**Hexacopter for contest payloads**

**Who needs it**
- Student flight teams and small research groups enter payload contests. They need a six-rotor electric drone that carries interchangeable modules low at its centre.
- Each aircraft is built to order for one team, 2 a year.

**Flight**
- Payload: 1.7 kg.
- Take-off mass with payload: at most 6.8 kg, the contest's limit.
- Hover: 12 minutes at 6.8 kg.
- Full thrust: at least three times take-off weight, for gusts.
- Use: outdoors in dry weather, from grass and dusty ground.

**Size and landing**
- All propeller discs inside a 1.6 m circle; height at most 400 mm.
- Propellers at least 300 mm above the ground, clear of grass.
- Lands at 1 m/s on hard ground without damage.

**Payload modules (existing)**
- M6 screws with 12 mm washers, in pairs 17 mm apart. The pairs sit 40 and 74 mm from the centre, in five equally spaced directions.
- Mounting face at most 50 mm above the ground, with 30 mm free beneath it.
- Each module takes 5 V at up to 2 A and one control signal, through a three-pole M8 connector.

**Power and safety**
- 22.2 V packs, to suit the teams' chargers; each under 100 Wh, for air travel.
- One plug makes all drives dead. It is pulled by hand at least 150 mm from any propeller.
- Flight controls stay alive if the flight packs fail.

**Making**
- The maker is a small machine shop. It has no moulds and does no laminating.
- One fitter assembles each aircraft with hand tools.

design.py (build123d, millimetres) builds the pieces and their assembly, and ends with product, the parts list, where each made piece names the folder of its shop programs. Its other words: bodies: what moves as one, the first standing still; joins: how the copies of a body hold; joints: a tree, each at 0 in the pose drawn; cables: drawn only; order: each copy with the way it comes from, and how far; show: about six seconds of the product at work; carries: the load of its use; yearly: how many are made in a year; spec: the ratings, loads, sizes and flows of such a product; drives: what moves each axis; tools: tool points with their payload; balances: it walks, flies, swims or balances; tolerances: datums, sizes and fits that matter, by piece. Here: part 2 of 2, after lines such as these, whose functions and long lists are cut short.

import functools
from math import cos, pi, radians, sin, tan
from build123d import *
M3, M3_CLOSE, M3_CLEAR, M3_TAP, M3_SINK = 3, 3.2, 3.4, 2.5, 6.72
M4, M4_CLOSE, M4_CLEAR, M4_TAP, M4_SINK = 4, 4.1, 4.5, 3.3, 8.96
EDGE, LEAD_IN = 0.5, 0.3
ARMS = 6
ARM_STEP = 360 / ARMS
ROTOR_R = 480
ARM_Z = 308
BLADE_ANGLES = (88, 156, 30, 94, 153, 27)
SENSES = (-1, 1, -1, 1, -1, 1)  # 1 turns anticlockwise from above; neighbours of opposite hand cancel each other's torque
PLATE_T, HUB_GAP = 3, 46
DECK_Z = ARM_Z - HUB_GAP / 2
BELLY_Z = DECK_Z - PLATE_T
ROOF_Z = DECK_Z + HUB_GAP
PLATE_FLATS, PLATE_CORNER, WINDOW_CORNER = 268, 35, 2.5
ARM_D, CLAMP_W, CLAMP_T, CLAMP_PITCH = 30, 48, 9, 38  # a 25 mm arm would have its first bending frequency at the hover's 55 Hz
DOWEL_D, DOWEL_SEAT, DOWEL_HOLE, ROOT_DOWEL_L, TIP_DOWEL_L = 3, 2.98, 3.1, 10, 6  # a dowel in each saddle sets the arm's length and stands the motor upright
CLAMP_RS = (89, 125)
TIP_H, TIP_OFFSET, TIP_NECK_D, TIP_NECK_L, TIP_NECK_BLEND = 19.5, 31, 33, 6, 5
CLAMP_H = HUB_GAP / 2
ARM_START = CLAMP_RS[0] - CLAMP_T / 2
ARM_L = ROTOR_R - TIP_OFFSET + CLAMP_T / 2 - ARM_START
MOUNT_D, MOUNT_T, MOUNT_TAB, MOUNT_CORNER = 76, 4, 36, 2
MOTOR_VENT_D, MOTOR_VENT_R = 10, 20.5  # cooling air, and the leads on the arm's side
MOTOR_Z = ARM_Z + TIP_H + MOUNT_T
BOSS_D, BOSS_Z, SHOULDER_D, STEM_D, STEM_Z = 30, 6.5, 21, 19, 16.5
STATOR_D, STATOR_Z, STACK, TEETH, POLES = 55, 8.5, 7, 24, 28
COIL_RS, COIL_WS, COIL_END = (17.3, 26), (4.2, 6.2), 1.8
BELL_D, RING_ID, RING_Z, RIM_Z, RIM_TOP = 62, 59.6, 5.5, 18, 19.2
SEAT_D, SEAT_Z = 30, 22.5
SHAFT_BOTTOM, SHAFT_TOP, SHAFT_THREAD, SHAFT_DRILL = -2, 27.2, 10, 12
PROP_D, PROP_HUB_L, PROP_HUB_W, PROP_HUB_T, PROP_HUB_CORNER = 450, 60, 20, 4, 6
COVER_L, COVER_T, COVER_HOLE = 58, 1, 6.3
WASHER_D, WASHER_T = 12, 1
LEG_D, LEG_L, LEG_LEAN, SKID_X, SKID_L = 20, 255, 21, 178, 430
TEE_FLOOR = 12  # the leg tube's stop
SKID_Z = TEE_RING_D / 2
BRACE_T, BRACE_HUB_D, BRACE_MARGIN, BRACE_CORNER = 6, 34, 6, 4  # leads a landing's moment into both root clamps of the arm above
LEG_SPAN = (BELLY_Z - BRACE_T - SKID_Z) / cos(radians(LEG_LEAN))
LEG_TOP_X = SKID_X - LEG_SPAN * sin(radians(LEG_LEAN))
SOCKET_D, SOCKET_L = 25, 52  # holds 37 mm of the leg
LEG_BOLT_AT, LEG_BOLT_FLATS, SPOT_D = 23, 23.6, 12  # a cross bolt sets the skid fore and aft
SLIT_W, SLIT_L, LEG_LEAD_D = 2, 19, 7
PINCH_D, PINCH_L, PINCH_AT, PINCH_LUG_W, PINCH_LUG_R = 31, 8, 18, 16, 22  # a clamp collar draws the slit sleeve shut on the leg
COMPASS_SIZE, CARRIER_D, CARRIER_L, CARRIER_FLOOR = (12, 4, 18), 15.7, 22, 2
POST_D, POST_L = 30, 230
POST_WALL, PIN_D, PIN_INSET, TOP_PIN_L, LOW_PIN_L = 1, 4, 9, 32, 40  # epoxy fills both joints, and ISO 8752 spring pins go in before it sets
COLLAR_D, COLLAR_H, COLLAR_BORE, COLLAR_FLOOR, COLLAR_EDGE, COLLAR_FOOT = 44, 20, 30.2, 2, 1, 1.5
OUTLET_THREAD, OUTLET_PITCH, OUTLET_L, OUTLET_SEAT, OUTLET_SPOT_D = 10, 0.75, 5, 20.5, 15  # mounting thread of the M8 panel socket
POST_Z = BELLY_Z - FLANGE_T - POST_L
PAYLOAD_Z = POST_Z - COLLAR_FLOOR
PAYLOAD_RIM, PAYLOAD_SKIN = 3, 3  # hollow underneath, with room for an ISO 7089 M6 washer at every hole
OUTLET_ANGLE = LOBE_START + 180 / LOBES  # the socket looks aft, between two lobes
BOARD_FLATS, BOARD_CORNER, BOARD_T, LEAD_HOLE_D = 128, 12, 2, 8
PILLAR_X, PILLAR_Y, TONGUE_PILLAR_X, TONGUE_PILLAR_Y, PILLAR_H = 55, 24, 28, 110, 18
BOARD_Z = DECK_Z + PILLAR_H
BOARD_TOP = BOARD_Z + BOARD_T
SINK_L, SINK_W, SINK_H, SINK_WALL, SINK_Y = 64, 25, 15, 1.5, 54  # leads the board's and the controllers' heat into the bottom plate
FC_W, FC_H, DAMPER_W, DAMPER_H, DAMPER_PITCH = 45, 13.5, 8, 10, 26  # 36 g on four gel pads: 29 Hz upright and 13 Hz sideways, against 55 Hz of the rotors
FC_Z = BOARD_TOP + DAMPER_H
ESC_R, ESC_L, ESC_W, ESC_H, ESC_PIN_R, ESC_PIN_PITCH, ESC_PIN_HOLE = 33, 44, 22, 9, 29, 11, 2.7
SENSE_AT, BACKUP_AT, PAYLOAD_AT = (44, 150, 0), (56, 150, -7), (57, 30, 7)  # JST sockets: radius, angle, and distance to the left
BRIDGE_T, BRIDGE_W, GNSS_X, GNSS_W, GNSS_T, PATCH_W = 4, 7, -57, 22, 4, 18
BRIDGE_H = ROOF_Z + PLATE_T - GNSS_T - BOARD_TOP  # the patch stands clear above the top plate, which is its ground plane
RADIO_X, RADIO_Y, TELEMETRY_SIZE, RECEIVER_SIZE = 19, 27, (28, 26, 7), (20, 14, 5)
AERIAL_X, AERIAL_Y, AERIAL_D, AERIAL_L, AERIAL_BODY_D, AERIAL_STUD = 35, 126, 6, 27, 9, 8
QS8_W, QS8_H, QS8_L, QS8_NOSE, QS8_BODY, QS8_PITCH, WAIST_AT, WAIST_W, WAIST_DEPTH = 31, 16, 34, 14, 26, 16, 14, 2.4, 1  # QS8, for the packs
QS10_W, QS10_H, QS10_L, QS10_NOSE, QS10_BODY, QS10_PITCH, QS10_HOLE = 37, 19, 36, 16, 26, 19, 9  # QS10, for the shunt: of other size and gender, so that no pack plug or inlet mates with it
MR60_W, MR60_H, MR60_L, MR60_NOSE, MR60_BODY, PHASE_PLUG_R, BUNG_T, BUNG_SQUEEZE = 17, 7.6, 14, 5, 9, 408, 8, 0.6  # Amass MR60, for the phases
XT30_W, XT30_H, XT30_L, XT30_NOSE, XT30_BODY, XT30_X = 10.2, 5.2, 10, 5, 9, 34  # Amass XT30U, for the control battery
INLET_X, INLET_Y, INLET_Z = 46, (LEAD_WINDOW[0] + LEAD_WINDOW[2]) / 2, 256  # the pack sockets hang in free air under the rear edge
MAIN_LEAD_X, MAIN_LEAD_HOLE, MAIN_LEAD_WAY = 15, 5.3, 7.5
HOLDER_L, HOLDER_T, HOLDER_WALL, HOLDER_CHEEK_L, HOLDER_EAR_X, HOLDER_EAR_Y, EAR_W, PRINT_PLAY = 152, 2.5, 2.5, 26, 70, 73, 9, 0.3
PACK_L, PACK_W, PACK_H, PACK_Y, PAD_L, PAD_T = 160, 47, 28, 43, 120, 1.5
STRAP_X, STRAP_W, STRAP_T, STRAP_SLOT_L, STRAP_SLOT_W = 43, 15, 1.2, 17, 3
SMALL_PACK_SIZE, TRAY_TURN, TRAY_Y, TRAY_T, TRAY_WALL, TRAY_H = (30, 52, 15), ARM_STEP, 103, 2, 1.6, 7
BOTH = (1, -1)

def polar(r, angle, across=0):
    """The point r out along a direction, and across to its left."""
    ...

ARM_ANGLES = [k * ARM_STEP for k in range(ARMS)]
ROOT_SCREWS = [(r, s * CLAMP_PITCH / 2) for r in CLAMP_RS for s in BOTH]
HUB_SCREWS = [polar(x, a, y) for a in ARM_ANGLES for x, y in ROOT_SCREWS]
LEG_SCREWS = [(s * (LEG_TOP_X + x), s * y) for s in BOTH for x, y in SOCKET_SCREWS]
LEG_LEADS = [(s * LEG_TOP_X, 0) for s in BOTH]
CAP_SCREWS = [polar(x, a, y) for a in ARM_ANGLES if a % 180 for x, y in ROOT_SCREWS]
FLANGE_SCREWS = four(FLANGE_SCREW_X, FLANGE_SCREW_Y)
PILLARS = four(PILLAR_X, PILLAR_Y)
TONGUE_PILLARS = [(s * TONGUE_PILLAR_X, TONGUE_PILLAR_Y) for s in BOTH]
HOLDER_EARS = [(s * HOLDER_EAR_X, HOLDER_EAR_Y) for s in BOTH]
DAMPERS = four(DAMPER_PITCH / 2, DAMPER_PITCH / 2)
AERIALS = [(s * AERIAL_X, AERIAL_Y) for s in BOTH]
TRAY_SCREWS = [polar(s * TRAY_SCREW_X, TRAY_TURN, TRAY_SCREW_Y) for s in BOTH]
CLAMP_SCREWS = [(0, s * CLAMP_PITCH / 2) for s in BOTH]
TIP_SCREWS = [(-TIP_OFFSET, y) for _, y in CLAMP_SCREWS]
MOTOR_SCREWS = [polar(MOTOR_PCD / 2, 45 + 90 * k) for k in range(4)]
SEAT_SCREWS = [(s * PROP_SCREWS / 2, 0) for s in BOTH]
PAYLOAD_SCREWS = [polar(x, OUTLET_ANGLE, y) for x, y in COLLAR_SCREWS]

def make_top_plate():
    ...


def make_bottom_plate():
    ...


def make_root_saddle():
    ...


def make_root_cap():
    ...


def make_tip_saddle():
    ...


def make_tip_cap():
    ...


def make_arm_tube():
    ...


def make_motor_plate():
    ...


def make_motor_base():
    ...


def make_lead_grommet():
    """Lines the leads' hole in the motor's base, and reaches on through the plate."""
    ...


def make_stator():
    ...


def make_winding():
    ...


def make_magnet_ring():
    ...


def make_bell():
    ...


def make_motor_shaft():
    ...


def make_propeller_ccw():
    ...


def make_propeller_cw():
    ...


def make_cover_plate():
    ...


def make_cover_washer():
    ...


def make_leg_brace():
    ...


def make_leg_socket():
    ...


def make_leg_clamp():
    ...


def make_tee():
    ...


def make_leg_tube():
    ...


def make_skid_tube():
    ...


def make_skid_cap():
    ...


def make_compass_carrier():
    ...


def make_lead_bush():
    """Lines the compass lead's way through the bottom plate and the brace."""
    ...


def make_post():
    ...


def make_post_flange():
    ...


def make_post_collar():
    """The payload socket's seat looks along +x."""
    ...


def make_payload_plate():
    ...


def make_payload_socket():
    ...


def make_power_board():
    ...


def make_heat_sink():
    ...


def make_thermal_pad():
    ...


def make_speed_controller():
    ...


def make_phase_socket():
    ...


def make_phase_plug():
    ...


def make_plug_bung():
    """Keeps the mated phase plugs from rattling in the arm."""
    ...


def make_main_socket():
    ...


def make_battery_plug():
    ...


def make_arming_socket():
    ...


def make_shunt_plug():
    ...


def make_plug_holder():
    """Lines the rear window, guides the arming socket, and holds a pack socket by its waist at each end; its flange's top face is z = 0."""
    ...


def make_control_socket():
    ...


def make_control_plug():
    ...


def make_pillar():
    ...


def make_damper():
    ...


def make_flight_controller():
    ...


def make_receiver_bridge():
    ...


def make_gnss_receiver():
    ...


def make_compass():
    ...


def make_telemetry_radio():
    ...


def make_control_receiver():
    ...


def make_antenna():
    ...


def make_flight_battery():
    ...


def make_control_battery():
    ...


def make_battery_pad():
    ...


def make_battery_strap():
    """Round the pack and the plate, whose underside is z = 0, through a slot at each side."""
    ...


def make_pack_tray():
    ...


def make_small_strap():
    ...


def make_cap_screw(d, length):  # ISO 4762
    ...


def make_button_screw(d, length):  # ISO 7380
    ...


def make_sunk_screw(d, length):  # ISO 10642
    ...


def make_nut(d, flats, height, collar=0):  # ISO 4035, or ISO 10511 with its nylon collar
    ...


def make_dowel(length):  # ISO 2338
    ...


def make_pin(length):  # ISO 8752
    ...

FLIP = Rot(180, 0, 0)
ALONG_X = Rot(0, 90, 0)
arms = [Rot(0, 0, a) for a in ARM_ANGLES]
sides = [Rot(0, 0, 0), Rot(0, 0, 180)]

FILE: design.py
roots = [arm * Pos(r, 0, ARM_Z) for arm in arms for r in CLAMP_RS]
tips = [arm * Pos(ROTOR_R - TIP_OFFSET, 0, ARM_Z) * Rot(0, 0, 180) for arm in arms]
motors = [arm * Pos(ROTOR_R, 0, MOTOR_Z) for arm in arms]
rotors = [Pos(*polar(ROTOR_R, a), MOTOR_Z) * Rot(0, 0, blade) for a, blade in zip(ARM_ANGLES, BLADE_ANGLES)]
legs = [side * Pos(SKID_X, 0, SKID_Z) * Rot(0, -LEG_LEAN, 0) for side in sides]
leg_bolts = [leg * Pos(0, 0, LEG_SPAN - LEG_BOLT_AT) * Rot(90, 0, 0) for leg in legs]
leg_clamps = [leg * Pos(0, 0, LEG_SPAN - SOCKET_L + EDGE) for leg in legs]
collar = Pos(0, 0, PAYLOAD_Z) * Rot(0, 0, OUTLET_ANGLE)
inlets = [Pos(0, INLET_Y, INLET_Z) * Rot(0, turn, 0) * Pos(INLET_X + QS8_L, 0, 0) for turn in (0, 180)]
arming = Pos(0, INLET_Y, BOARD_Z - QS10_BODY) * Rot(0, -90, 0)
phases = [arm * Pos(PHASE_PLUG_R, 0, ARM_Z) for arm in arms]
tray = Rot(0, 0, TRAY_TURN) * Pos(0, TRAY_Y, DECK_Z)
control_inlet = tray * Pos(XT30_X, PLATE_FLATS / 2 - TRAY_Y, TRAY_T + XT30_H / 2) * Rot(0, 0, 90)
COVER_Z = SEAT_Z + PROP_HUB_T
PACK_Z = BELLY_Z - PAD_T - PACK_H

if __name__ == "__main__":
    root_saddle, root_cap, tip_saddle, tip_cap = make_root_saddle(), make_root_cap(), make_tip_saddle(), make_tip_cap()
    arm_tube, motor_plate = make_arm_tube(), make_motor_plate()
    base, stator, winding, ring, bell, shaft = make_motor_base(), make_stator(), make_winding(), make_magnet_ring(), make_bell(), make_motor_shaft()
    cover, washer, grommet = make_cover_plate(), make_cover_washer(), make_lead_grommet()
    propeller_ccw, propeller_cw = make_propeller_ccw(), make_propeller_cw()
    leg_socket, leg_tube, tee, skid_tube, skid_cap = make_leg_socket(), make_leg_tube(), make_tee(), make_skid_tube(), make_skid_cap()
    brace, leg_clamp, root_dowel, tip_dowel = make_leg_brace(), make_leg_clamp(), make_dowel(ROOT_DOWEL_L), make_dowel(TIP_DOWEL_L)
    esc, phase_socket, phase_plug, bung = make_speed_controller(), make_phase_socket(), make_phase_plug(), make_plug_bung()
    main_socket, battery_plug = make_main_socket(), make_battery_plug()
    pillar, damper, antenna, battery, pad, strap = make_pillar(), make_damper(), make_antenna(), make_flight_battery(), make_battery_pad(), make_battery_strap()
    cap_m4x12, cap_m4x16, cap_m4x30 = (make_cap_screw(M4, length) for length in (12, 16, 30))
    sunk_m4x10, sunk_m4x16, sunk_m3x10 = make_sunk_screw(M4, 10), make_sunk_screw(M4, 16), make_sunk_screw(M3, 10)
    button_m4x10, button_m4x16, button_m4x30 = (make_button_screw(M4, length) for length in (10, 16, 30))
    button_m3x10, button_m3x12, button_m3x30 = (make_button_screw(M3, length) for length in (10, 12, 30))
    lock_m4, lock_m3, thin_m6 = make_nut(M4, 7, 3.2, 1.8), make_nut(M3, 5.5, 2.4, 1.6), make_nut(AERIAL_D, 10, 3)

    assembly = Compound(children=[
        Pos(0, 0, BELLY_Z) * make_bottom_plate(),  # Bottom plate-1
        Pos(0, 0, ROOF_Z) * make_top_plate(),  # Top plate-1
        *[root * root_saddle for root in roots],  # Root saddle
        *[root * FLIP * root_cap for root in roots],  # Root cap
        *[root * Pos(0, 0, CLAMP_H - ROOT_DOWEL_L) * root_dowel for root in roots],  # Root dowel
        *[Pos(*p, BELLY_Z) * FLIP * sunk_m4x10 for p in CAP_SCREWS],  # Root screw, thread lock
        *[Pos(*p, ROOF_Z + PLATE_T) * cap_m4x30 for p in HUB_SCREWS],  # Hub screw, thread lock
        *[arm * Pos(ARM_START, 0, ARM_Z) * ALONG_X * arm_tube for arm in arms],  # Arm tube
        *[tip * tip_saddle for tip in tips],  # Tip saddle
        *[tip * FLIP * tip_cap for tip in tips],  # Tip cap
        *[tip * Pos(0, 0, TIP_H - TIP_DOWEL_L) * tip_dowel for tip in tips],  # Tip dowel
        *[motor * Pos(0, 0, -MOUNT_T) * motor_plate for motor in motors],  # Motor plate
        *[motor * Pos(p) * cap_m4x12 for motor in motors for p in TIP_SCREWS],  # Mount screw, thread lock
        *[tip * Pos(*p, -CLAMP_H) * FLIP * cap_m4x30 for tip in tips for p in CLAMP_SCREWS],  # Tip screw, thread lock
        *[motor * base for motor in motors],  # Motor base
        *[motor * Pos(*p, -MOUNT_T) * FLIP * button_m3x10 for motor in motors for p in MOTOR_SCREWS],  # Motor screw, thread lock
        *[motor * Pos(-MOTOR_VENT_R, 0, 0) * grommet for motor in motors],  # Lead grommet
        *[motor * Pos(0, 0, STATOR_Z) * stator for motor in motors],  # Stator
        *[motor * Pos(0, 0, STATOR_Z) * winding for motor in motors],  # Winding
        *[rotor * Pos(0, 0, RING_Z) * ring for rotor in rotors],  # Magnet ring
        *[rotor * bell for rotor in rotors],  # Bell
        *[rotor * shaft for rotor in rotors],  # Motor shaft
        *[rotor * Pos(0, 0, SEAT_Z) * propeller_cw for rotor in rotors[0::2]],  # Propeller CW
        *[rotor * Pos(0, 0, SEAT_Z) * propeller_ccw for rotor in rotors[1::2]],  # Propeller CCW
        *[rotor * Pos(0, 0, COVER_Z) * cover for rotor in rotors],  # Cover plate
        *[rotor * Pos(0, 0, COVER_Z + COVER_T) * washer for rotor in rotors],  # Cover washer
        *[rotor * Pos(*p, COVER_Z + COVER_T) * button_m3x10 for rotor in rotors for p in SEAT_SCREWS],  # Cover screw, thread lock
        *[rotor * Pos(0, 0, COVER_Z + COVER_T + WASHER_T) * button_m3x10 for rotor in rotors],  # Shaft screw, thread lock
        *[leg * Pos(0, 0, LEG_SPAN) * leg_socket for leg in legs],  # Leg socket
        *[side * Pos(0, 0, BELLY_Z - BRACE_T) * brace for side in sides],  # Leg brace
        *[side * Pos(*p, BELLY_Z - BRACE_T) * FLIP * sunk_m4x16 for side in sides for p in ROOT_SCREWS],  # Brace screw, thread lock
        *[Pos(*p, DECK_Z) * button_m4x16 for p in LEG_SCREWS],  # Socket screw, thread lock
        Pos(*LEG_LEADS[1], DECK_Z) * make_lead_bush(),  # Lead bush-1
        *[place * leg_clamp for place in leg_clamps],  # Leg clamp
        *[place * Pos(-PINCH_AT, PINCH_LUG_W / 2, PINCH_L / 2) * Rot(-90, 0, 0) * cap_m4x16 for place in leg_clamps],  # Pinch screw, thread lock
        legs[1] * Pos(0, 0, TEE_FLOOR) * make_compass_carrier(),  # Compass carrier-1
        legs[1] * Pos(0, 0, TEE_FLOOR + CARRIER_FLOOR) * make_compass(),  # Compass-1
        *[leg * Pos(0, 0, TEE_FLOOR) * leg_tube for leg in legs],  # Leg tube
        *[bolt * Pos(0, 0, LEG_BOLT_FLATS / 2) * button_m4x30 for bolt in leg_bolts],  # Leg bolt
        *[bolt * FLIP * Pos(0, 0, LEG_BOLT_FLATS / 2) * lock_m4 for bolt in leg_bolts],  # Leg nut
        *[leg * tee for leg in legs],  # Tee
        *[leg * Rot(90, 0, 0) * Pos(0, 0, -SKID_L / 2) * skid_tube for leg in legs],  # Skid tube
        *[leg * Rot(90 * s, 0, 0) * Pos(0, 0, SKID_L / 2) * skid_cap for leg in legs for s in BOTH],  # Skid cap
        Pos(0, 0, BELLY_Z) * make_post_flange(),  # Post flange-1
        *[Pos(*p, DECK_Z) * button_m4x10 for p in FLANGE_SCREWS],  # Flange screw, thread lock
        Pos(0, 0, POST_Z) * make_post(),  # Post-1
        Pos(0, TOP_PIN_L / 2, POST_Z + POST_L - PIN_INSET) * Rot(90, 0, 0) * make_pin(TOP_PIN_L),  # Flange pin-1
        collar * make_post_collar(),  # Post collar-1
        Pos(-LOW_PIN_L / 2, 0, POST_Z + PIN_INSET) * ALONG_X * make_pin(LOW_PIN_L),  # Collar pin-1
        Pos(0, 0, PAYLOAD_Z) * make_payload_plate(),  # Payload plate-1
        *[Pos(*p, PAYLOAD_Z - PAYLOAD_SKIN) * FLIP * button_m3x10 for p in PAYLOAD_SCREWS],  # Collar screw, thread lock
        collar * Pos(OUTLET_SEAT, 0, COLLAR_FLOOR + PIN_INSET) * Rot(0, -90, 0) * make_payload_socket(),  # Payload socket-1
        *[Pos(*p, DECK_Z) * pillar for p in PILLARS + TONGUE_PILLARS],  # Pillar
        *[Pos(*p, BELLY_Z) * FLIP * sunk_m3x10 for p in PILLARS],  # Pillar screw
        Pos(0, SINK_Y, DECK_Z + SINK_H / 2) * make_heat_sink(),  # Heat sink-1
        Pos(0, SINK_Y, DECK_Z + SINK_H) * make_thermal_pad(),  # Thermal pad-1
        Pos(0, 0, BOARD_Z) * make_power_board(),  # Power board-1
        *[Pos(*p, BOARD_TOP) * button_m3x10 for p in PILLARS + TONGUE_PILLARS if p[0] != -PILLAR_X],  # Board screw
        *[arm * Pos(0, 0, BOARD_TOP) * esc for arm in arms],  # Speed controller
        *[phase * phase_socket for phase in phases],  # Phase socket
        *[phase * phase_plug for phase in phases],  # Phase plug
        *[phase * Pos(-(MR60_L + BUNG_T) / 2, 0, 0) * Plane.YZ.location * bung for phase in phases],  # Plug bung
        Pos(0, 0, BELLY_Z) * make_plug_holder(),  # Plug holder-1
        *[Pos(*p, BELLY_Z - HOLDER_T) * FLIP * button_m3x12 for p in TONGUE_PILLARS + HOLDER_EARS],  # Holder screw
        *[Pos(*p, DECK_Z) * lock_m3 for p in HOLDER_EARS],  # Holder nut
        *[inlet * main_socket for inlet in inlets],  # Main socket
        *[inlet * battery_plug for inlet in inlets],  # Battery plug
        arming * make_arming_socket(),  # Arming socket-1
        arming * make_shunt_plug(),  # Shunt plug-1
        *[Pos(*p, BOARD_TOP) * damper for p in DAMPERS],  # Damper
        Pos(0, 0, FC_Z) * make_flight_controller(),  # Flight controller-1
        Pos(-PILLAR_X, 0, BOARD_TOP) * make_receiver_bridge(),  # Receiver bridge-1
        *[Pos(-PILLAR_X, s * PILLAR_Y, BOARD_TOP + BRIDGE_H - BRIDGE_T) * button_m3x30 for s in BOTH],  # Bridge screw
        Pos(GNSS_X, 0, BOARD_TOP + BRIDGE_H) * make_gnss_receiver(),  # GNSS receiver-1
        Pos(-RADIO_X, RADIO_Y, DECK_Z) * make_telemetry_radio(),  # Telemetry radio-1
        Pos(RADIO_X, RADIO_Y, DECK_Z) * make_control_receiver(),  # Control receiver-1
        *[Pos(*p, BELLY_Z) * antenna for p in AERIALS],  # Antenna
        *[Pos(*p, DECK_Z) * thin_m6 for p in AERIALS],  # Antenna nut, thread lock
        *[side * Pos(0, PACK_Y, BELLY_Z - PAD_T) * pad for side in sides],  # Battery pad
        *[side * Pos(0, PACK_Y, PACK_Z) * battery for side in sides],  # Flight battery
        *[side * Pos(s * STRAP_X, 0, BELLY_Z) * strap for side in sides for s in BOTH],  # Battery strap
        control_inlet * make_control_socket(),  # Control socket-1
        control_inlet * make_control_plug(),  # Control plug-1
        tray * make_pack_tray(),  # Pack tray-1
        *[Pos(*p, DECK_Z + TRAY_T) * button_m3x10 for p in TRAY_SCREWS],  # Tray screw
        *[Pos(*p, BELLY_Z) * FLIP * lock_m3 for p in TRAY_SCREWS],  # Tray nut
        tray * Pos(0, 0, TRAY_T) * make_control_battery(),  # Control battery-1
        tray * make_small_strap(),  # Small strap-1
    ])


# ---------------------------------------------------------------- product


def copies(name, count, group=0):
    """The names of one group of that many copies."""
    return [f"{name}-{group * count + k + 1}" for k in range(count)]


def made(name, material="aluminium 6061-T6", finish="#2b2526 metal", **more):
    return {name: {"folder": name.lower().replace(" ", "_"), "material": material, "finish": finish, **more}}


def bought(name, what, finish="blackened steel", **more):
    return {name: {"bought": what, "finish": finish, **more}}


def thread(d, pitch, start, end, male=False, at=(0, 0)):
    return {"male": male, "d": d, "pitch": pitch, "from": [*at, start], "to": [*at, end]}


def put(names, way=(0, 0, 1), travel=40):
    return {"put": names if isinstance(names, list) else [names], "from": list(way), "travel": travel}


def outward(angle):
    return (*polar(1, angle), 0)


BELOW = (0, 0, -1)
CARBON = {"finish": "#1b1a1c plastic", "material": "carbon fibre"}
MOTOR = "brushless outrunner motor 5507, 24N28P, 340 rpm/V, 22.2 V, 35 A peak, sensorless, balanced, 4 x M3 on 25 mm"
MOTOR_FIXED, MOTOR_TURNING = ("Motor base", "Stator", "Winding", "Lead grommet"), ("Bell", "Magnet ring", "Motor shaft")

pieces = {
    **made("Bottom plate", finish="#544647 metal"), **made("Top plate", finish="#544647 metal"),
    **made("Root saddle"), **made("Root cap"), **made("Tip saddle"), **made("Tip cap"), **made("Motor plate"), **made("Cover plate"),
    **made("Leg brace", "aluminium 7075-T6"), **made("Leg socket"), **made("Tee", finish="#544647 metal"), **made("Skid cap", "PA12", "black plastic"),
    **made("Post"), **made("Post flange"), **made("Post collar"), **made("Payload plate"),
    **made("Power board", "FR4", "black plastic"), **made("Heat sink", "aluminium 6063-T6"),
    **made("Receiver bridge", "PA12", "black plastic"), **made("Pack tray", "PA12", "black plastic"),
    **made("Plug holder", "PA12", "black plastic"), **made("Compass carrier", "PA12", "black plastic"),
    **made("Battery pad", "silicone", "black rubber"), **made("Plug bung", "foam", "black rubber"),
    **bought("Arm tube", f"roll-wrapped carbon fibre tube 30 x 28 x {ARM_L:g}, cut and drilled to order", **CARBON, grams=52),
    **bought("Leg tube", f"roll-wrapped carbon fibre tube 20 x 16 x {LEG_L}, cut and cross-drilled to order", **CARBON, grams=45),
    **bought("Skid tube", f"roll-wrapped carbon fibre tube 20 x 18 x {SKID_L}", **CARBON, grams=40),
    **bought("Propeller CW", "carbon fibre propeller 17.7 x 6.1 inch, balanced, clockwise", **CARBON, grams=30),
    **bought("Propeller CCW", "carbon fibre propeller 17.7 x 6.1 inch, balanced, anticlockwise", **CARBON, grams=30),
    **bought("Motor base", MOTOR, "#2b2526 metal", material="aluminium 6061-T6", grams=35, threads=[thread(M3, 0.5, 0, BOSS_Z, at=p) for p in MOTOR_SCREWS]),
    **bought("Stator", MOTOR, "dark grey paint", material="electrical steel M270-35A", grams=42),
    **bought("Winding", MOTOR, "#e2553c metal", material="copper", grams=26),
    **bought("Lead grommet", MOTOR, "black rubber", material="silicone", grams=0.4),
    **bought("Magnet ring", MOTOR, "black paint", material="steel", grams=36),
    **bought("Bell", MOTOR, "#2b2526 metal", material="aluminium 7075-T6", grams=13, threads=[thread(M3, 0.5, SEAT_Z, RIM_Z, at=p) for p in SEAT_SCREWS]),
    **bought("Motor shaft", MOTOR, "stainless steel", material="stainless steel 420", grams=7, threads=[thread(M3, 0.5, SHAFT_TOP, SHAFT_TOP - SHAFT_THREAD)]),
    **bought("Cover washer", "wide washer 3.2 x 12 x 1", material="steel", grams=0.8),
    **bought("Root screw, thread lock", "ISO10642 M4x10"), **bought("Hub screw, thread lock", "ISO4762 M4x30"), **bought("Brace screw, thread lock", "ISO10642 M4x16"),
    **bought("Root dowel", f"ISO2338 {DOWEL_D}x{ROOT_DOWEL_L}", "stainless steel"), **bought("Tip dowel", f"ISO2338 {DOWEL_D}x{TIP_DOWEL_L}", "stainless steel"),
    **bought("Leg bolt", "ISO7380 M4x30"), **bought("Leg nut", "ISO10511 M4"), **bought("Pinch screw, thread lock", "ISO4762 M4x16"),
    **bought("Leg clamp", "slit clamp collar for 25 mm tube, 8 wide, M4", "#2b2526 metal", material="aluminium 6061-T6", grams=8,
             threads=[{"male": False, "d": M4, "pitch": 0.7, "from": [-PINCH_AT, -SLIT_W / 2, PINCH_L / 2], "to": [-PINCH_AT, -PINCH_LUG_W / 2, PINCH_L / 2]}]),
    **bought("Tip screw, thread lock", "ISO4762 M4x30"), **bought("Mount screw, thread lock", "ISO4762 M4x12"),
    **bought("Motor screw, thread lock", "ISO7380 M3x10"), **bought("Cover screw, thread lock", "ISO7380 M3x10"), **bought("Shaft screw, thread lock", "ISO7380 M3x10", "steel"),
    **bought("Socket screw, thread lock", "ISO7380 M4x16"), **bought("Flange screw, thread lock", "ISO7380 M4x10"), **bought("Collar screw, thread lock", "ISO7380 M3x10"),
    **bought("Flange pin", f"slotted spring pin ISO 8752, 4 x {TOP_PIN_L}", "stainless steel", material="stainless steel 420", grams=2),
    **bought("Collar pin", f"slotted spring pin ISO 8752, 4 x {LOW_PIN_L}", "stainless steel", material="stainless steel 420", grams=2.5),
    **bought("Pillar screw", "ISO10642 M3x10"), **bought("Board screw", "ISO7380 M3x10"), **bought("Bridge screw", "ISO7380 M3x30"),
    **bought("Holder screw", "ISO7380 M3x12"), **bought("Holder nut", "ISO10511 M3"), **bought("Tray screw", "ISO7380 M3x10"), **bought("Tray nut", "ISO10511 M3"),
    **bought("Antenna nut, thread lock", "ISO4035 M6"),
    **bought("Pillar", "nylon hexagon spacer M3 x 18", "black plastic", material="PA6", grams=0.4, threads=[thread(M3, 0.5, 0, PILLAR_H)]),
    **bought("Damper", "self-adhesive silicone gel mount 8 x 8 x 10, 0.3 N/mm", "black rubber", material="silicone gel", grams=0.7),
    **bought("Lead bush", "push-in cable bush for a 6.6 mm hole, 9 long", "black rubber", material="TPE", grams=0.2),
    **bought("Thermal pad", "insulating thermal gap pad 64 x 25 x 3.5, 5 W/mK", "grey rubber", material="silicone", grams=14),
    **bought("Payload socket", "M8 panel socket, 3 poles, 4 A, with M10 x 0.75 mounting thread", "chrome", material="brass", grams=6,
             threads=[thread(OUTLET_THREAD, OUTLET_PITCH, 0, OUTLET_L, True)]),
    **bought("Main socket", "QS8 male cable socket, 110 A lasting, 200 A peak", "black plastic", material="PA6", grams=20),
    **bought("Battery plug", "QS8-S female anti-spark plug, 110 A lasting, 200 A peak", "black plastic", material="PA6", grams=22),
    **bought("Arming socket", "QS10-S female anti-spark socket, 200 A lasting, 400 A peak", "black plastic", material="PA6", grams=34),
    **bought("Shunt plug", "QS10 male arming shunt plug, 200 A lasting, 400 A peak", "red plastic", material="PA6", grams=40),
    **bought("Control socket", "XT30U-M cable socket 15 A", "black plastic", material="PA6", grams=1),
    **bought("Control plug", "XT30U-F cable plug 15 A", "black plastic", material="PA6", grams=1),
    **bought("Phase socket", "MR60 three-pole cable socket 60 A", "black plastic", material="PA6", grams=3),
    **bought("Phase plug", "MR60 three-pole plug 60 A", "black plastic", material="PA6", grams=3),
    **bought("Speed controller", "brushless motor driver (ESC) 6S 40 A, solder-in module 44 x 22 with heat plate", "black plastic", material="FR4", grams=16),
    **bought("Flight controller", "flight controller in a case, with IMUs and barometer, 5 V 2 W", "dark grey plastic", material="FR4", grams=36),
    **bought("GNSS receiver", "GNSS receiver with patch antenna, 5 V 0.2 W", "black plastic", material="FR4", grams=8),
    **bought("Compass", "three-axis compass module, I2C, 5 V 0.02 W", "black plastic", material="FR4", grams=1),
    **bought("Telemetry radio", "telemetry radio 915 MHz, 5 V 0.5 W", "black plastic", material="FR4", grams=8),
    **bought("Control receiver", "radio control receiver 2.4 GHz, 5 V 0.3 W", "black plastic", material="FR4", grams=3),
    **bought("Antenna", "bulkhead stub antenna, M6 stud", "black plastic", material="ABS", grams=5, threads=[thread(AERIAL_D, 1, 0, AERIAL_STUD, True)]),
    **bought("Flight battery", "LiPo battery 6S 22.2 V 3.7 Ah 82 Wh 35C with balance lead", "black plastic", material="lithium polymer", grams=500),
    **bought("Control battery", "LiPo battery 3S 11.1 V 0.55 Ah with protection board and thermistor", "black plastic", material="lithium polymer", grams=46),
    **bought("Battery strap", "hook-and-loop cinch strap 15 x 250", "black fabric", material="fabric", grams=3),
    **bought("Small strap", "hook-and-loop cinch strap 12 x 150", "black fabric", material="fabric", grams=2),
}

bodies, joints, drives, joins, saddle_steps, tip_steps, motor_steps, rotor_steps = {"frame": ["Bottom plate-1"]}, [], [], [], [], [], [], []
for k, angle in enumerate(ARM_ANGLES):
    n, rotor_name = k + 1, f"rotor {k + 1}"
    propeller = f"Propeller {'CCW' if SENSES[k] > 0 else 'CW'}-{k // 2 + 1}"
    bodies[rotor_name] = [propeller, *copies("Cover screw, thread lock", 2, k), *[f"{name}-{n}" for name in (*MOTOR_TURNING, "Cover plate", "Cover washer", "Shaft screw, thread lock")]]
    joints.append({"name": rotor_name, "type": "hinge", "on": "frame", "moves": rotor_name, "at": [*polar(ROTOR_R, angle), MOTOR_Z], "axis": [0, 0, 1]})
    drives.append({"joint": rotor_name, "by": [f"Stator-{n}", f"Magnet ring-{n}"], "rated": 0.6, "peak": 0.98, "speed": 36000, "brake": False})
    joins += [*[[half, f"Arm tube-{n}", "clamp"] for half in (*copies("Root saddle", 2, k), *copies("Root cap", 2, k), f"Tip saddle-{n}", f"Tip cap-{n}")],
              [f"Speed controller-{n}", "Power board-1", "solder"], [f"Phase plug-{n}", f"Phase socket-{n}", "press"],
              [f"Phase socket-{n}", f"Plug bung-{n}", "press"], [f"Plug bung-{n}", f"Arm tube-{n}", "press"]]
    for saddle, dowel, steps in (*zip(copies("Root saddle", 2, k), copies("Root dowel", 2, k), [saddle_steps] * 2), (f"Tip saddle-{n}", f"Tip dowel-{n}", tip_steps)):
        joins.append([dowel, saddle, "press"])
        steps += [{"group": saddle.lower(), "steps": [{"put": [saddle]}, put(dowel, travel=15)]}, put(f"@{saddle.lower()}")]
    motor_steps += [  # the plugs are mated outside the arm's mouth, on the leads' slack, and pushed in
        {"group": f"motor {n}", "steps": [{"put": [f"{name}-{n}" for name in MOTOR_FIXED + MOTOR_TURNING]},
                                          put(f"Motor plate-{n}", BELOW, 10), put(copies("Motor screw, thread lock", 4, k), BELOW, 15)]},
        put(f"@motor {n}"), put(copies("Mount screw, thread lock", 2, k)),
        {"group": f"phase plugs {n}", "steps": [{"put": [f"Phase socket-{n}"]}, put(f"Plug bung-{n}", outward(angle), 15), put(f"Phase plug-{n}", outward(angle), 10)]},
        put(f"@phase plugs {n}", outward(angle), 65)]
    rotor_steps += [put(propeller, travel=15)]

joins += [["Compass-1", "Compass carrier-1", "glue"], ["Compass carrier-1", "Leg tube-2", "glue"], ["Lead bush-1", "Bottom plate-1", "press"]]
leg_steps = []
for k, side in enumerate(BOTH):
    n, lean = k + 1, (-side * sin(radians(LEG_LEAN)), 0, cos(radians(LEG_LEAN)))
    down = [-part for part in lean]
    front, rear = copies("Skid cap", 2, k)[::side]
    joins += [[f"Leg tube-{n}", f"Tee-{n}", "glue"], [f"Skid tube-{n}", f"Tee-{n}", "glue"], [front, f"Skid tube-{n}", "glue"], [rear, f"Skid tube-{n}", "glue"],
              [f"Leg clamp-{n}", f"Leg socket-{n}", "clamp"], [f"Leg socket-{n}", f"Leg tube-{n}", "clamp"],
              [f"Battery pad-{n}", "Bottom plate-1", "glue"], [f"Main socket-{n}", "Plug holder-1", "glue"], [f"Battery plug-{n}", f"Main socket-{n}", "press"],
              *[[strap_name, f"Flight battery-{n}", "tie"] for strap_name in copies("Battery strap", 2, k)]]
    leg_steps += [
        {"group": f"leg tube {n}", "steps": [{"put": [f"Leg tube-{n}"]}, *[
            {"group": "compass", "steps": [{"put": ["Compass carrier-1"]}, put("Compass-1", lean, 25)]}, put("@compass", down, 25)] * k]},
        {"group": f"leg {n}", "steps": [
            {"put": [f"Tee-{n}"]}, put(f"Skid tube-{n}", (0, 1, 0), 240), put(front, (0, -1, 0), 20), put(rear, (0, 1, 0), 20), put(f"@leg tube {n}", lean)]},
        put(f"Leg clamp-{n}", down, 15), put(f"@leg {n}", down), put(f"Leg bolt-{n}", (0, -side, 0)), put(f"Leg nut-{n}", (0, side, 0), 15),
        put(f"Pinch screw, thread lock-{n}", (0, side, 0), 20)]

joins += [["Post-1", "Post flange-1", "glue"], ["Post-1", "Post collar-1", "glue"], ["Flange pin-1", "Post flange-1", "press"], ["Collar pin-1", "Post collar-1", "press"],
          ["Arming socket-1", "Power board-1", "solder"], ["Shunt plug-1", "Arming socket-1", "press"],
          ["Heat sink-1", "Bottom plate-1", "glue"], ["Thermal pad-1", "Heat sink-1", "glue"],
          *[[damper_name, other, "glue"] for damper_name in copies("Damper", 4) for other in ("Power board-1", "Flight controller-1")],
          ["GNSS receiver-1", "Receiver bridge-1", "glue"], ["Telemetry radio-1", "Bottom plate-1", "glue"], ["Control receiver-1", "Bottom plate-1", "glue"],
          ["Control socket-1", "Pack tray-1", "glue"], ["Control plug-1", "Control socket-1", "press"], ["Small strap-1", "Pack tray-1", "tie"]]

order = [
    {"put": ["Bottom plate-1"]},
    put(copies("Pillar", 4)), put(copies("Pillar screw", 4), BELOW, 15), put(copies("Battery pad", 2), BELOW, 10),
    put(copies("Antenna", 2), BELOW, 15), put(copies("Antenna nut, thread lock", 2)),
    put("Pack tray-1"), put(copies("Tray screw", 2)), put(copies("Tray nut", 2), BELOW, 15), put("Control socket-1"),
    put(copies("Root cap", 12)), put(copies("Root screw, thread lock", 16), BELOW, 15),
    put(copies("Leg brace", 2), BELOW, 10), put(copies("Brace screw, thread lock", 8), BELOW, 20),
    put(copies("Leg socket", 2), BELOW), put(copies("Socket screw, thread lock", 8)), put("Lead bush-1", travel=15),
    put("Plug holder-1", BELOW, 10), put(copies("Pillar", 2, 2)), put(copies("Holder screw", 4), BELOW, 15), put(copies("Holder nut", 2)),
    put(copies("Main socket", 2), BELOW, 20),
    {"group": "post", "steps": [
        {"put": ["Post collar-1"]}, put("Payload plate-1", BELOW), put(copies("Collar screw, thread lock", 4), BELOW),
        put("Post-1"), put("Collar pin-1", (1, 0, 0), 50), put("Post flange-1"), put("Flange pin-1", (0, 1, 0)), put("Payload socket-1", outward(OUTLET_ANGLE), 10)]},
    put("@post", BELOW, 10), put(copies("Flange screw, thread lock", 4)),
    put(["Telemetry radio-1", "Control receiver-1", "Heat sink-1"]), put("Thermal pad-1"),
    {"group": "avionics", "steps": [
        {"put": ["Power board-1"]}, put("Arming socket-1", BELOW, 10), put(copies("Speed controller", ARMS)), put(copies("Damper", 4)), put("Flight controller-1")]},
    put("@avionics", travel=70), put(copies("Board screw", 4)), put("Receiver bridge-1"), put(copies("Bridge screw", 2)), put("GNSS receiver-1"),
    *[put(f"Arm tube-{k + 1}", outward(a), 70) for k, a in enumerate(ARM_ANGLES)],  # over the speed controller's phase leads
    *saddle_steps, put("Top plate-1"), put(copies("Hub screw, thread lock", 24)),
    *leg_steps,
    *tip_steps, put(copies("Tip cap", ARMS), BELOW), put(copies("Tip screw, thread lock", 12), BELOW),
    *motor_steps,
    {"put": ["Control battery-1"], "path": [[0, 0, 8], [*polar(0, TRAY_TURN, 70), 0]]}, {"put": ["Small strap-1"], "in_place": "threaded"},
    put(copies("Flight battery", 2), BELOW), {"put": copies("Battery strap", 4), "in_place": "threaded"},
    *rotor_steps, put(copies("Cover plate", ARMS)), put(copies("Cover screw, thread lock", 12)), put(copies("Cover washer", ARMS)), put(copies("Shaft screw, thread lock", ARMS)),
    put("Control plug-1", outward(TRAY_TURN + 90), 20), *[put(f"Battery plug-{k + 1}", (side, 0, 0), 20) for k, side in enumerate(BOTH)], put("Shunt plug-1", BELOW, 20),
]


def cable(d, colour, *stations, turn=0):
    """A lead through (point, direction) stations on the frame, all turned about the post's axis."""
    spin = lambda v: [*polar(v[0], turn, v[1]), v[2]]
    return {"d": d, "finish": f"{colour} rubber", "through": [["frame", spin(point), spin(way)] for point, way in stations]}


def twin(d, apart, *stations, turn=0):
    """A red and a black lead that lie side by side in the direction apart."""
    return [cable(d, colour, *[([p + side * 0.55 * d * a for p, a in zip(point, apart)], way) for point, way in stations], turn=turn)
            for side, colour in zip(BOTH, ("black", "red"))]


def in_leg(along, across=0):
    lean = (sin(radians(LEG_LEAN)), 0, cos(radians(LEG_LEAN)))
    return (along * lean[0] + across * lean[2] - SKID_X, 0, SKID_Z + along * lean[2] - across * lean[0]), lean


# Supply rails
#   22.2 V, 31 A in hover, 128 A at the motors' rated torque, 210 A at their peak: two flight batteries of 130 A each, through QS8 plugs and 8 AWG leads
#     (105 A each at the peak) to the power board. The QS10 shunt plug lies in the positive line behind them, so pulling it cuts all six drives; it
#     hangs 77 to 138 mm below the rotor discs and 170 mm inside them. In flight a switch on the transmitter stops the motors.
#   Each motor, 35 A peak: a 40 A fuse and its 40 A speed controller on the power board, three 16 AWG wires through the arm and an MR60 plug in its mouth.
#     The controller lies on thermal tape, commutates by back voltage and brakes electrically; a signal lead joins it to the flight controller.
#   5 V, 2 A, for the flight controls: a regulator on the power board, fed through a fuse and a diode from the flight batteries and through another pair from
#     the control battery (11.1 V, XT30 plug), so that either alone keeps it up. It feeds the current amplifier and the flight controller, and through that
#     the GNSS receiver, the compass, the control receiver and the telemetry radio. The same lead brings the current and the voltages of both sources;
#     the flight controller arms only with both, and lands when either runs low. Each radio has a coaxial lead to its antenna.
#   5 V, 2 A, for the payload: a second, fused regulator and a lead down the post, whose third core is a servo output of the flight controller.
X, Y, Z, NX, NY, NZ = (1, 0, 0), (0, 1, 0), (0, 0, 1), (-1, 0, 0), (0, -1, 0), (0, 0, -1)
PHASE_D, PHASE_PITCH, PHASE_BEND, MAIN_D, MAIN_BEND = 2.7, 2.9, 9, 6.5, 20
SLACK_R, SLACK_PITCH, SLACK_START, SLACK_TURNS = 7, 52, 112, 5  # the phase leads lie coiled in the arm, 80 mm longer than it
ESC_Z, LEAD_X, PORT_Z, PORT_R, JST_Z = BOARD_TOP + ESC_H / 2, ROTOR_R - MOTOR_VENT_R, FC_Z + FC_H / 2, FC_W / 2 - 1, BOARD_TOP + 6
cables = []
for angle in ARM_ANGLES:
    for k in (-1, 0, 1):
        coil = [((SLACK_START + SLACK_PITCH * q / 4, *(c + z for c, z in zip(polar(SLACK_R, 90 * q + 90 - 120 * k), (0, ARM_Z)))),
                 (SLACK_PITCH, *polar(0, 90 * q + 90 - 120 * k, 2 * pi * SLACK_R))) for q in range(4 * SLACK_TURNS + 1)]
        cables.append(cable(PHASE_D, "black", ((ESC_R + ESC_L, 2 * k * PHASE_PITCH, ESC_Z), X), *coil, ((PHASE_PLUG_R - MR60_L, 1.7 * k * PHASE_PITCH, ARM_Z), X), turn=angle))
        out, y = polar(PHASE_PITCH / 3 ** 0.5, 120 * k)  # side by side at the plug, a trefoil through the grommet
        run_z = ARM_Z + 3 - out
        cables.append(cable(PHASE_D, "black", ((PHASE_PLUG_R + MR60_BODY, 1.7 * k * PHASE_PITCH, ARM_Z), X), ((LEAD_X + out - PHASE_BEND, y, run_z), X),
                            ((LEAD_X + out, y, run_z + PHASE_BEND), Z), ((LEAD_X + out, y, MOTOR_Z + STATOR_Z - COIL_END), Z), turn=angle))
for turn in (0, 180):
    for angle, port, way in ((0, (PORT_R, 0), NX), (ARM_STEP, (12, PORT_R), NY), (2 * ARM_STEP, (-12, PORT_R), NY)):
        cables.append(cable(1.2, "black", ((*polar(ESC_R + 4, angle), BOARD_TOP + ESC_H), (*polar(-0.5, angle), 1)), ((*port, PORT_Z), way), turn=turn))
PLUG_END, PACK_LEAD_Z = INLET_X + QS8_L + QS8_BODY, PACK_Z + PACK_H / 2 - 2
for pole, colour in zip(BOTH, ("red", "black")):
    y, z = INLET_Y + pole * QS8_PITCH / 2, PACK_LEAD_Z + pole * 0.6 * MAIN_D
    for side in BOTH:
        drop = BELLY_Z - HOLDER_T
        cables.append(cable(MAIN_D, colour, ((side * MAIN_LEAD_X, y, BOARD_Z), NZ), ((side * MAIN_LEAD_X, y, drop), NZ),
                            ((side * (MAIN_LEAD_X + drop - INLET_Z), y, INLET_Z), (side, 0, 0)), ((side * INLET_X, y, INLET_Z), (side, 0, 0))))
        cables.append(cable(MAIN_D, colour, ((side * PLUG_END, y, INLET_Z), (side, 0, 0)), ((side * (PLUG_END + MAIN_BEND), y - MAIN_BEND, z), NY),
                            ((side * (PLUG_END + MAIN_BEND), side * PACK_Y + MAIN_BEND, z), NY), ((side * PLUG_END, side * PACK_Y, z), (-side, 0, 0)),
                            ((side * PACK_L / 2, side * PACK_Y, z), (-side, 0, 0))))
XT30_Z, RIM_Y = DECK_Z + TRAY_T + XT30_H / 2, PLATE_FLATS / 2
cables += [
    *twin(1.3, Z, ((8, TRAY_Y + SMALL_PACK_SIZE[1] / 2, DECK_Z + 12), Y), ((8, RIM_Y + XT30_BODY, DECK_Z + 10), Y), (((8 + XT30_X) / 2, RIM_Y + XT30_BODY + 12, DECK_Z + 7), X),
          ((XT30_X, RIM_Y + XT30_BODY, XT30_Z), NY), turn=TRAY_TURN),
    *twin(1.3, X, ((XT30_X, RIM_Y - XT30_L, XT30_Z), NY), ((22, 104, BOARD_TOP), (-0.4, -1, 0.8)), ((-BACKUP_AT[2], BACKUP_AT[0] + 9, JST_Z + 7), NY),
          ((-BACKUP_AT[2], BACKUP_AT[0], JST_Z), NZ), turn=TRAY_TURN),
    *twin(1.2, Y, ((*polar(*SENSE_AT), JST_Z), Z), ((-PORT_R, 13, PORT_Z), X)),
    *twin(1.2, Y, ((GNSS_X + GNSS_W / 2, -6, BOARD_TOP + BRIDGE_H + 1), (1, 0, -0.5)), ((-PORT_R, -6, PORT_Z), X)),
    cable(2, "black", in_leg(TEE_FLOOR + CARRIER_FLOOR + COMPASS_SIZE[2]), in_leg(LEG_SPAN - 50, 3), in_leg(LEG_SPAN - LEG_BOLT_AT, 3.5), in_leg(LEG_SPAN - 8),
          ((-LEG_TOP_X, 0, BELLY_Z), Z), ((-LEG_TOP_X, -2, DECK_Z + 6), (0, -0.6, 1)), ((-72, -16, BOARD_TOP), (0.3, -0.5, 1)), ((-45, -16, PORT_Z - 3), (1, 0.1, 0.2)), ((-PORT_R, -13, PORT_Z), X)),
]
for k, colour in enumerate(("black", "red", "white")):
    x, y = polar(1, 120 * k)
    post_run = [((x, OUTLET_SEAT - OUTLET_L, POST_Z + PIN_INSET + y), NY), ((x, 7 + y, POST_Z + PIN_INSET + 9), Z), ((x, 4 + y, POST_Z + 60), Z)]
    post_run = [((*polar(p[0], OUTLET_ANGLE - 90, p[1]), p[2]), (*polar(w[0], OUTLET_ANGLE - 90, w[1]), w[2])) for p, w in post_run]
    post_run += [((4.5 + x, y, z), Z) for z in (BELLY_Z - 50, DECK_Z)]
    rim_run = [((30, 8 + y, DECK_Z + 11 + x), (1, 0.5, 0)), ((*polar(BOARD_FLATS / 2, 30, 7 + y), DECK_Z + 11 + x), outward(30)), ((*polar(BOARD_FLATS / 2 + 10 - x, 30, 7 + y), BOARD_TOP + 3), Z),
               ((*polar(BOARD_FLATS / 2, 30, 7 + y), PORT_Z - 2 - x), outward(210))]
    end = ((PORT_R, 13, PORT_Z), NX) if colour == "white" else ((*polar(PAYLOAD_AT[0], 30, 7 + y), JST_Z), NZ)
    cables.append(cable(1.4, colour, *post_run, *rim_run, end))
for side, size in zip(BOTH, (RECEIVER_SIZE, TELEMETRY_SIZE)):
    cables += twin(1, X, ((side * 10, RADIO_Y - size[1] / 2, DECK_Z + 3), (-0.5 * side, -1, 0.4)), ((side * 1.5, 1, BOARD_Z - 2), Z), ((side * 1.5, 1, BOARD_TOP), Z), ((side * 2, 8, BOARD_TOP + 6), Y),
                   ((side * 3, FC_W / 2 + 1, BOARD_TOP + 6), Y), ((side * 3, FC_W / 2 + 6, FC_Z + 1), Z), ((side * 3, PORT_R, PORT_Z), NY))
    cables.append(cable(1.2, "black", ((side * (RADIO_X + size[0] / 2), RADIO_Y + 3, DECK_Z + 3), (side, 0.5, 0.3)), ((side * 38, 50, DECK_Z + 6), Y), ((side * 32, 70, DECK_Z + 6), (-side, 0.8, 0)),
                        ((side * 20, 86, DECK_Z + 6), Y), ((side * 22, 112, DECK_Z + 8), Y), ((side * (AERIAL_X - 5), AERIAL_Y - 3, DECK_Z + 12), (side, 0.6, 0)),
                        ((side * AERIAL_X, AERIAL_Y, BELLY_Z + AERIAL_STUD), NZ)))


def spin_rotors(*turns):
    """Where the rotors stand after so many turns each."""
    return {f"rotor {k + 1}": 360 * SENSES[k] * turns[k % len(turns)] for k in range(ARMS)}


product = {
    "name": "Hexacopter drone, 960 mm, with payload post",
    "yearly": 2,
    "pieces": pieces,
    "bodies": bodies,
    "joins": joins,
    "joints": joints,
    "drives": drives,
    "tools": [{"on": "Payload plate-1", "at": [0, 0, PAYLOAD_Z - PAYLOAD_SKIN], "payload_kg": 1.7}],
    "carries": [{"on": ["Payload plate-1"], "newtons": 17}],
    "balances": True,
    "cables": cables,
    "order": order,
    "show": [{"move": spin_rotors(1), "seconds": 1.5}, {"move": spin_rotors(6), "seconds": 2.5, "steady": True},
             {"move": spin_rotors(9, 11), "seconds": 2, "steady": True}],
    "spec": {"grams": 5100, "volts": 22.2, "watts": 690, "run_hours": 0.2,
             "loads": [{"on": "Motor plate-1", "newtons": 40, "way": [0, 0, 1], "at": [ROTOR_R, 0, MOTOR_Z]},  # full thrust, the same on every arm
                       {"on": "Tee-1", "newtons": 870, "way": [0, 0, 1], "at": [SKID_X, 0, 0]}]},  # a landing at 1 m/s, the same on each leg
    "tolerances": {name: {"general": "ISO 2768-mK", "datums": [[0, ARM_D / 2, height], [-CLAMP_T / 2, ARM_D / 2, height - 2]],
                          "features": [{"at": [0, 0, height - 2], "size": "H7"}]} for name, height in (("Root saddle", CLAMP_H), ("Tip saddle", TIP_H))},
}
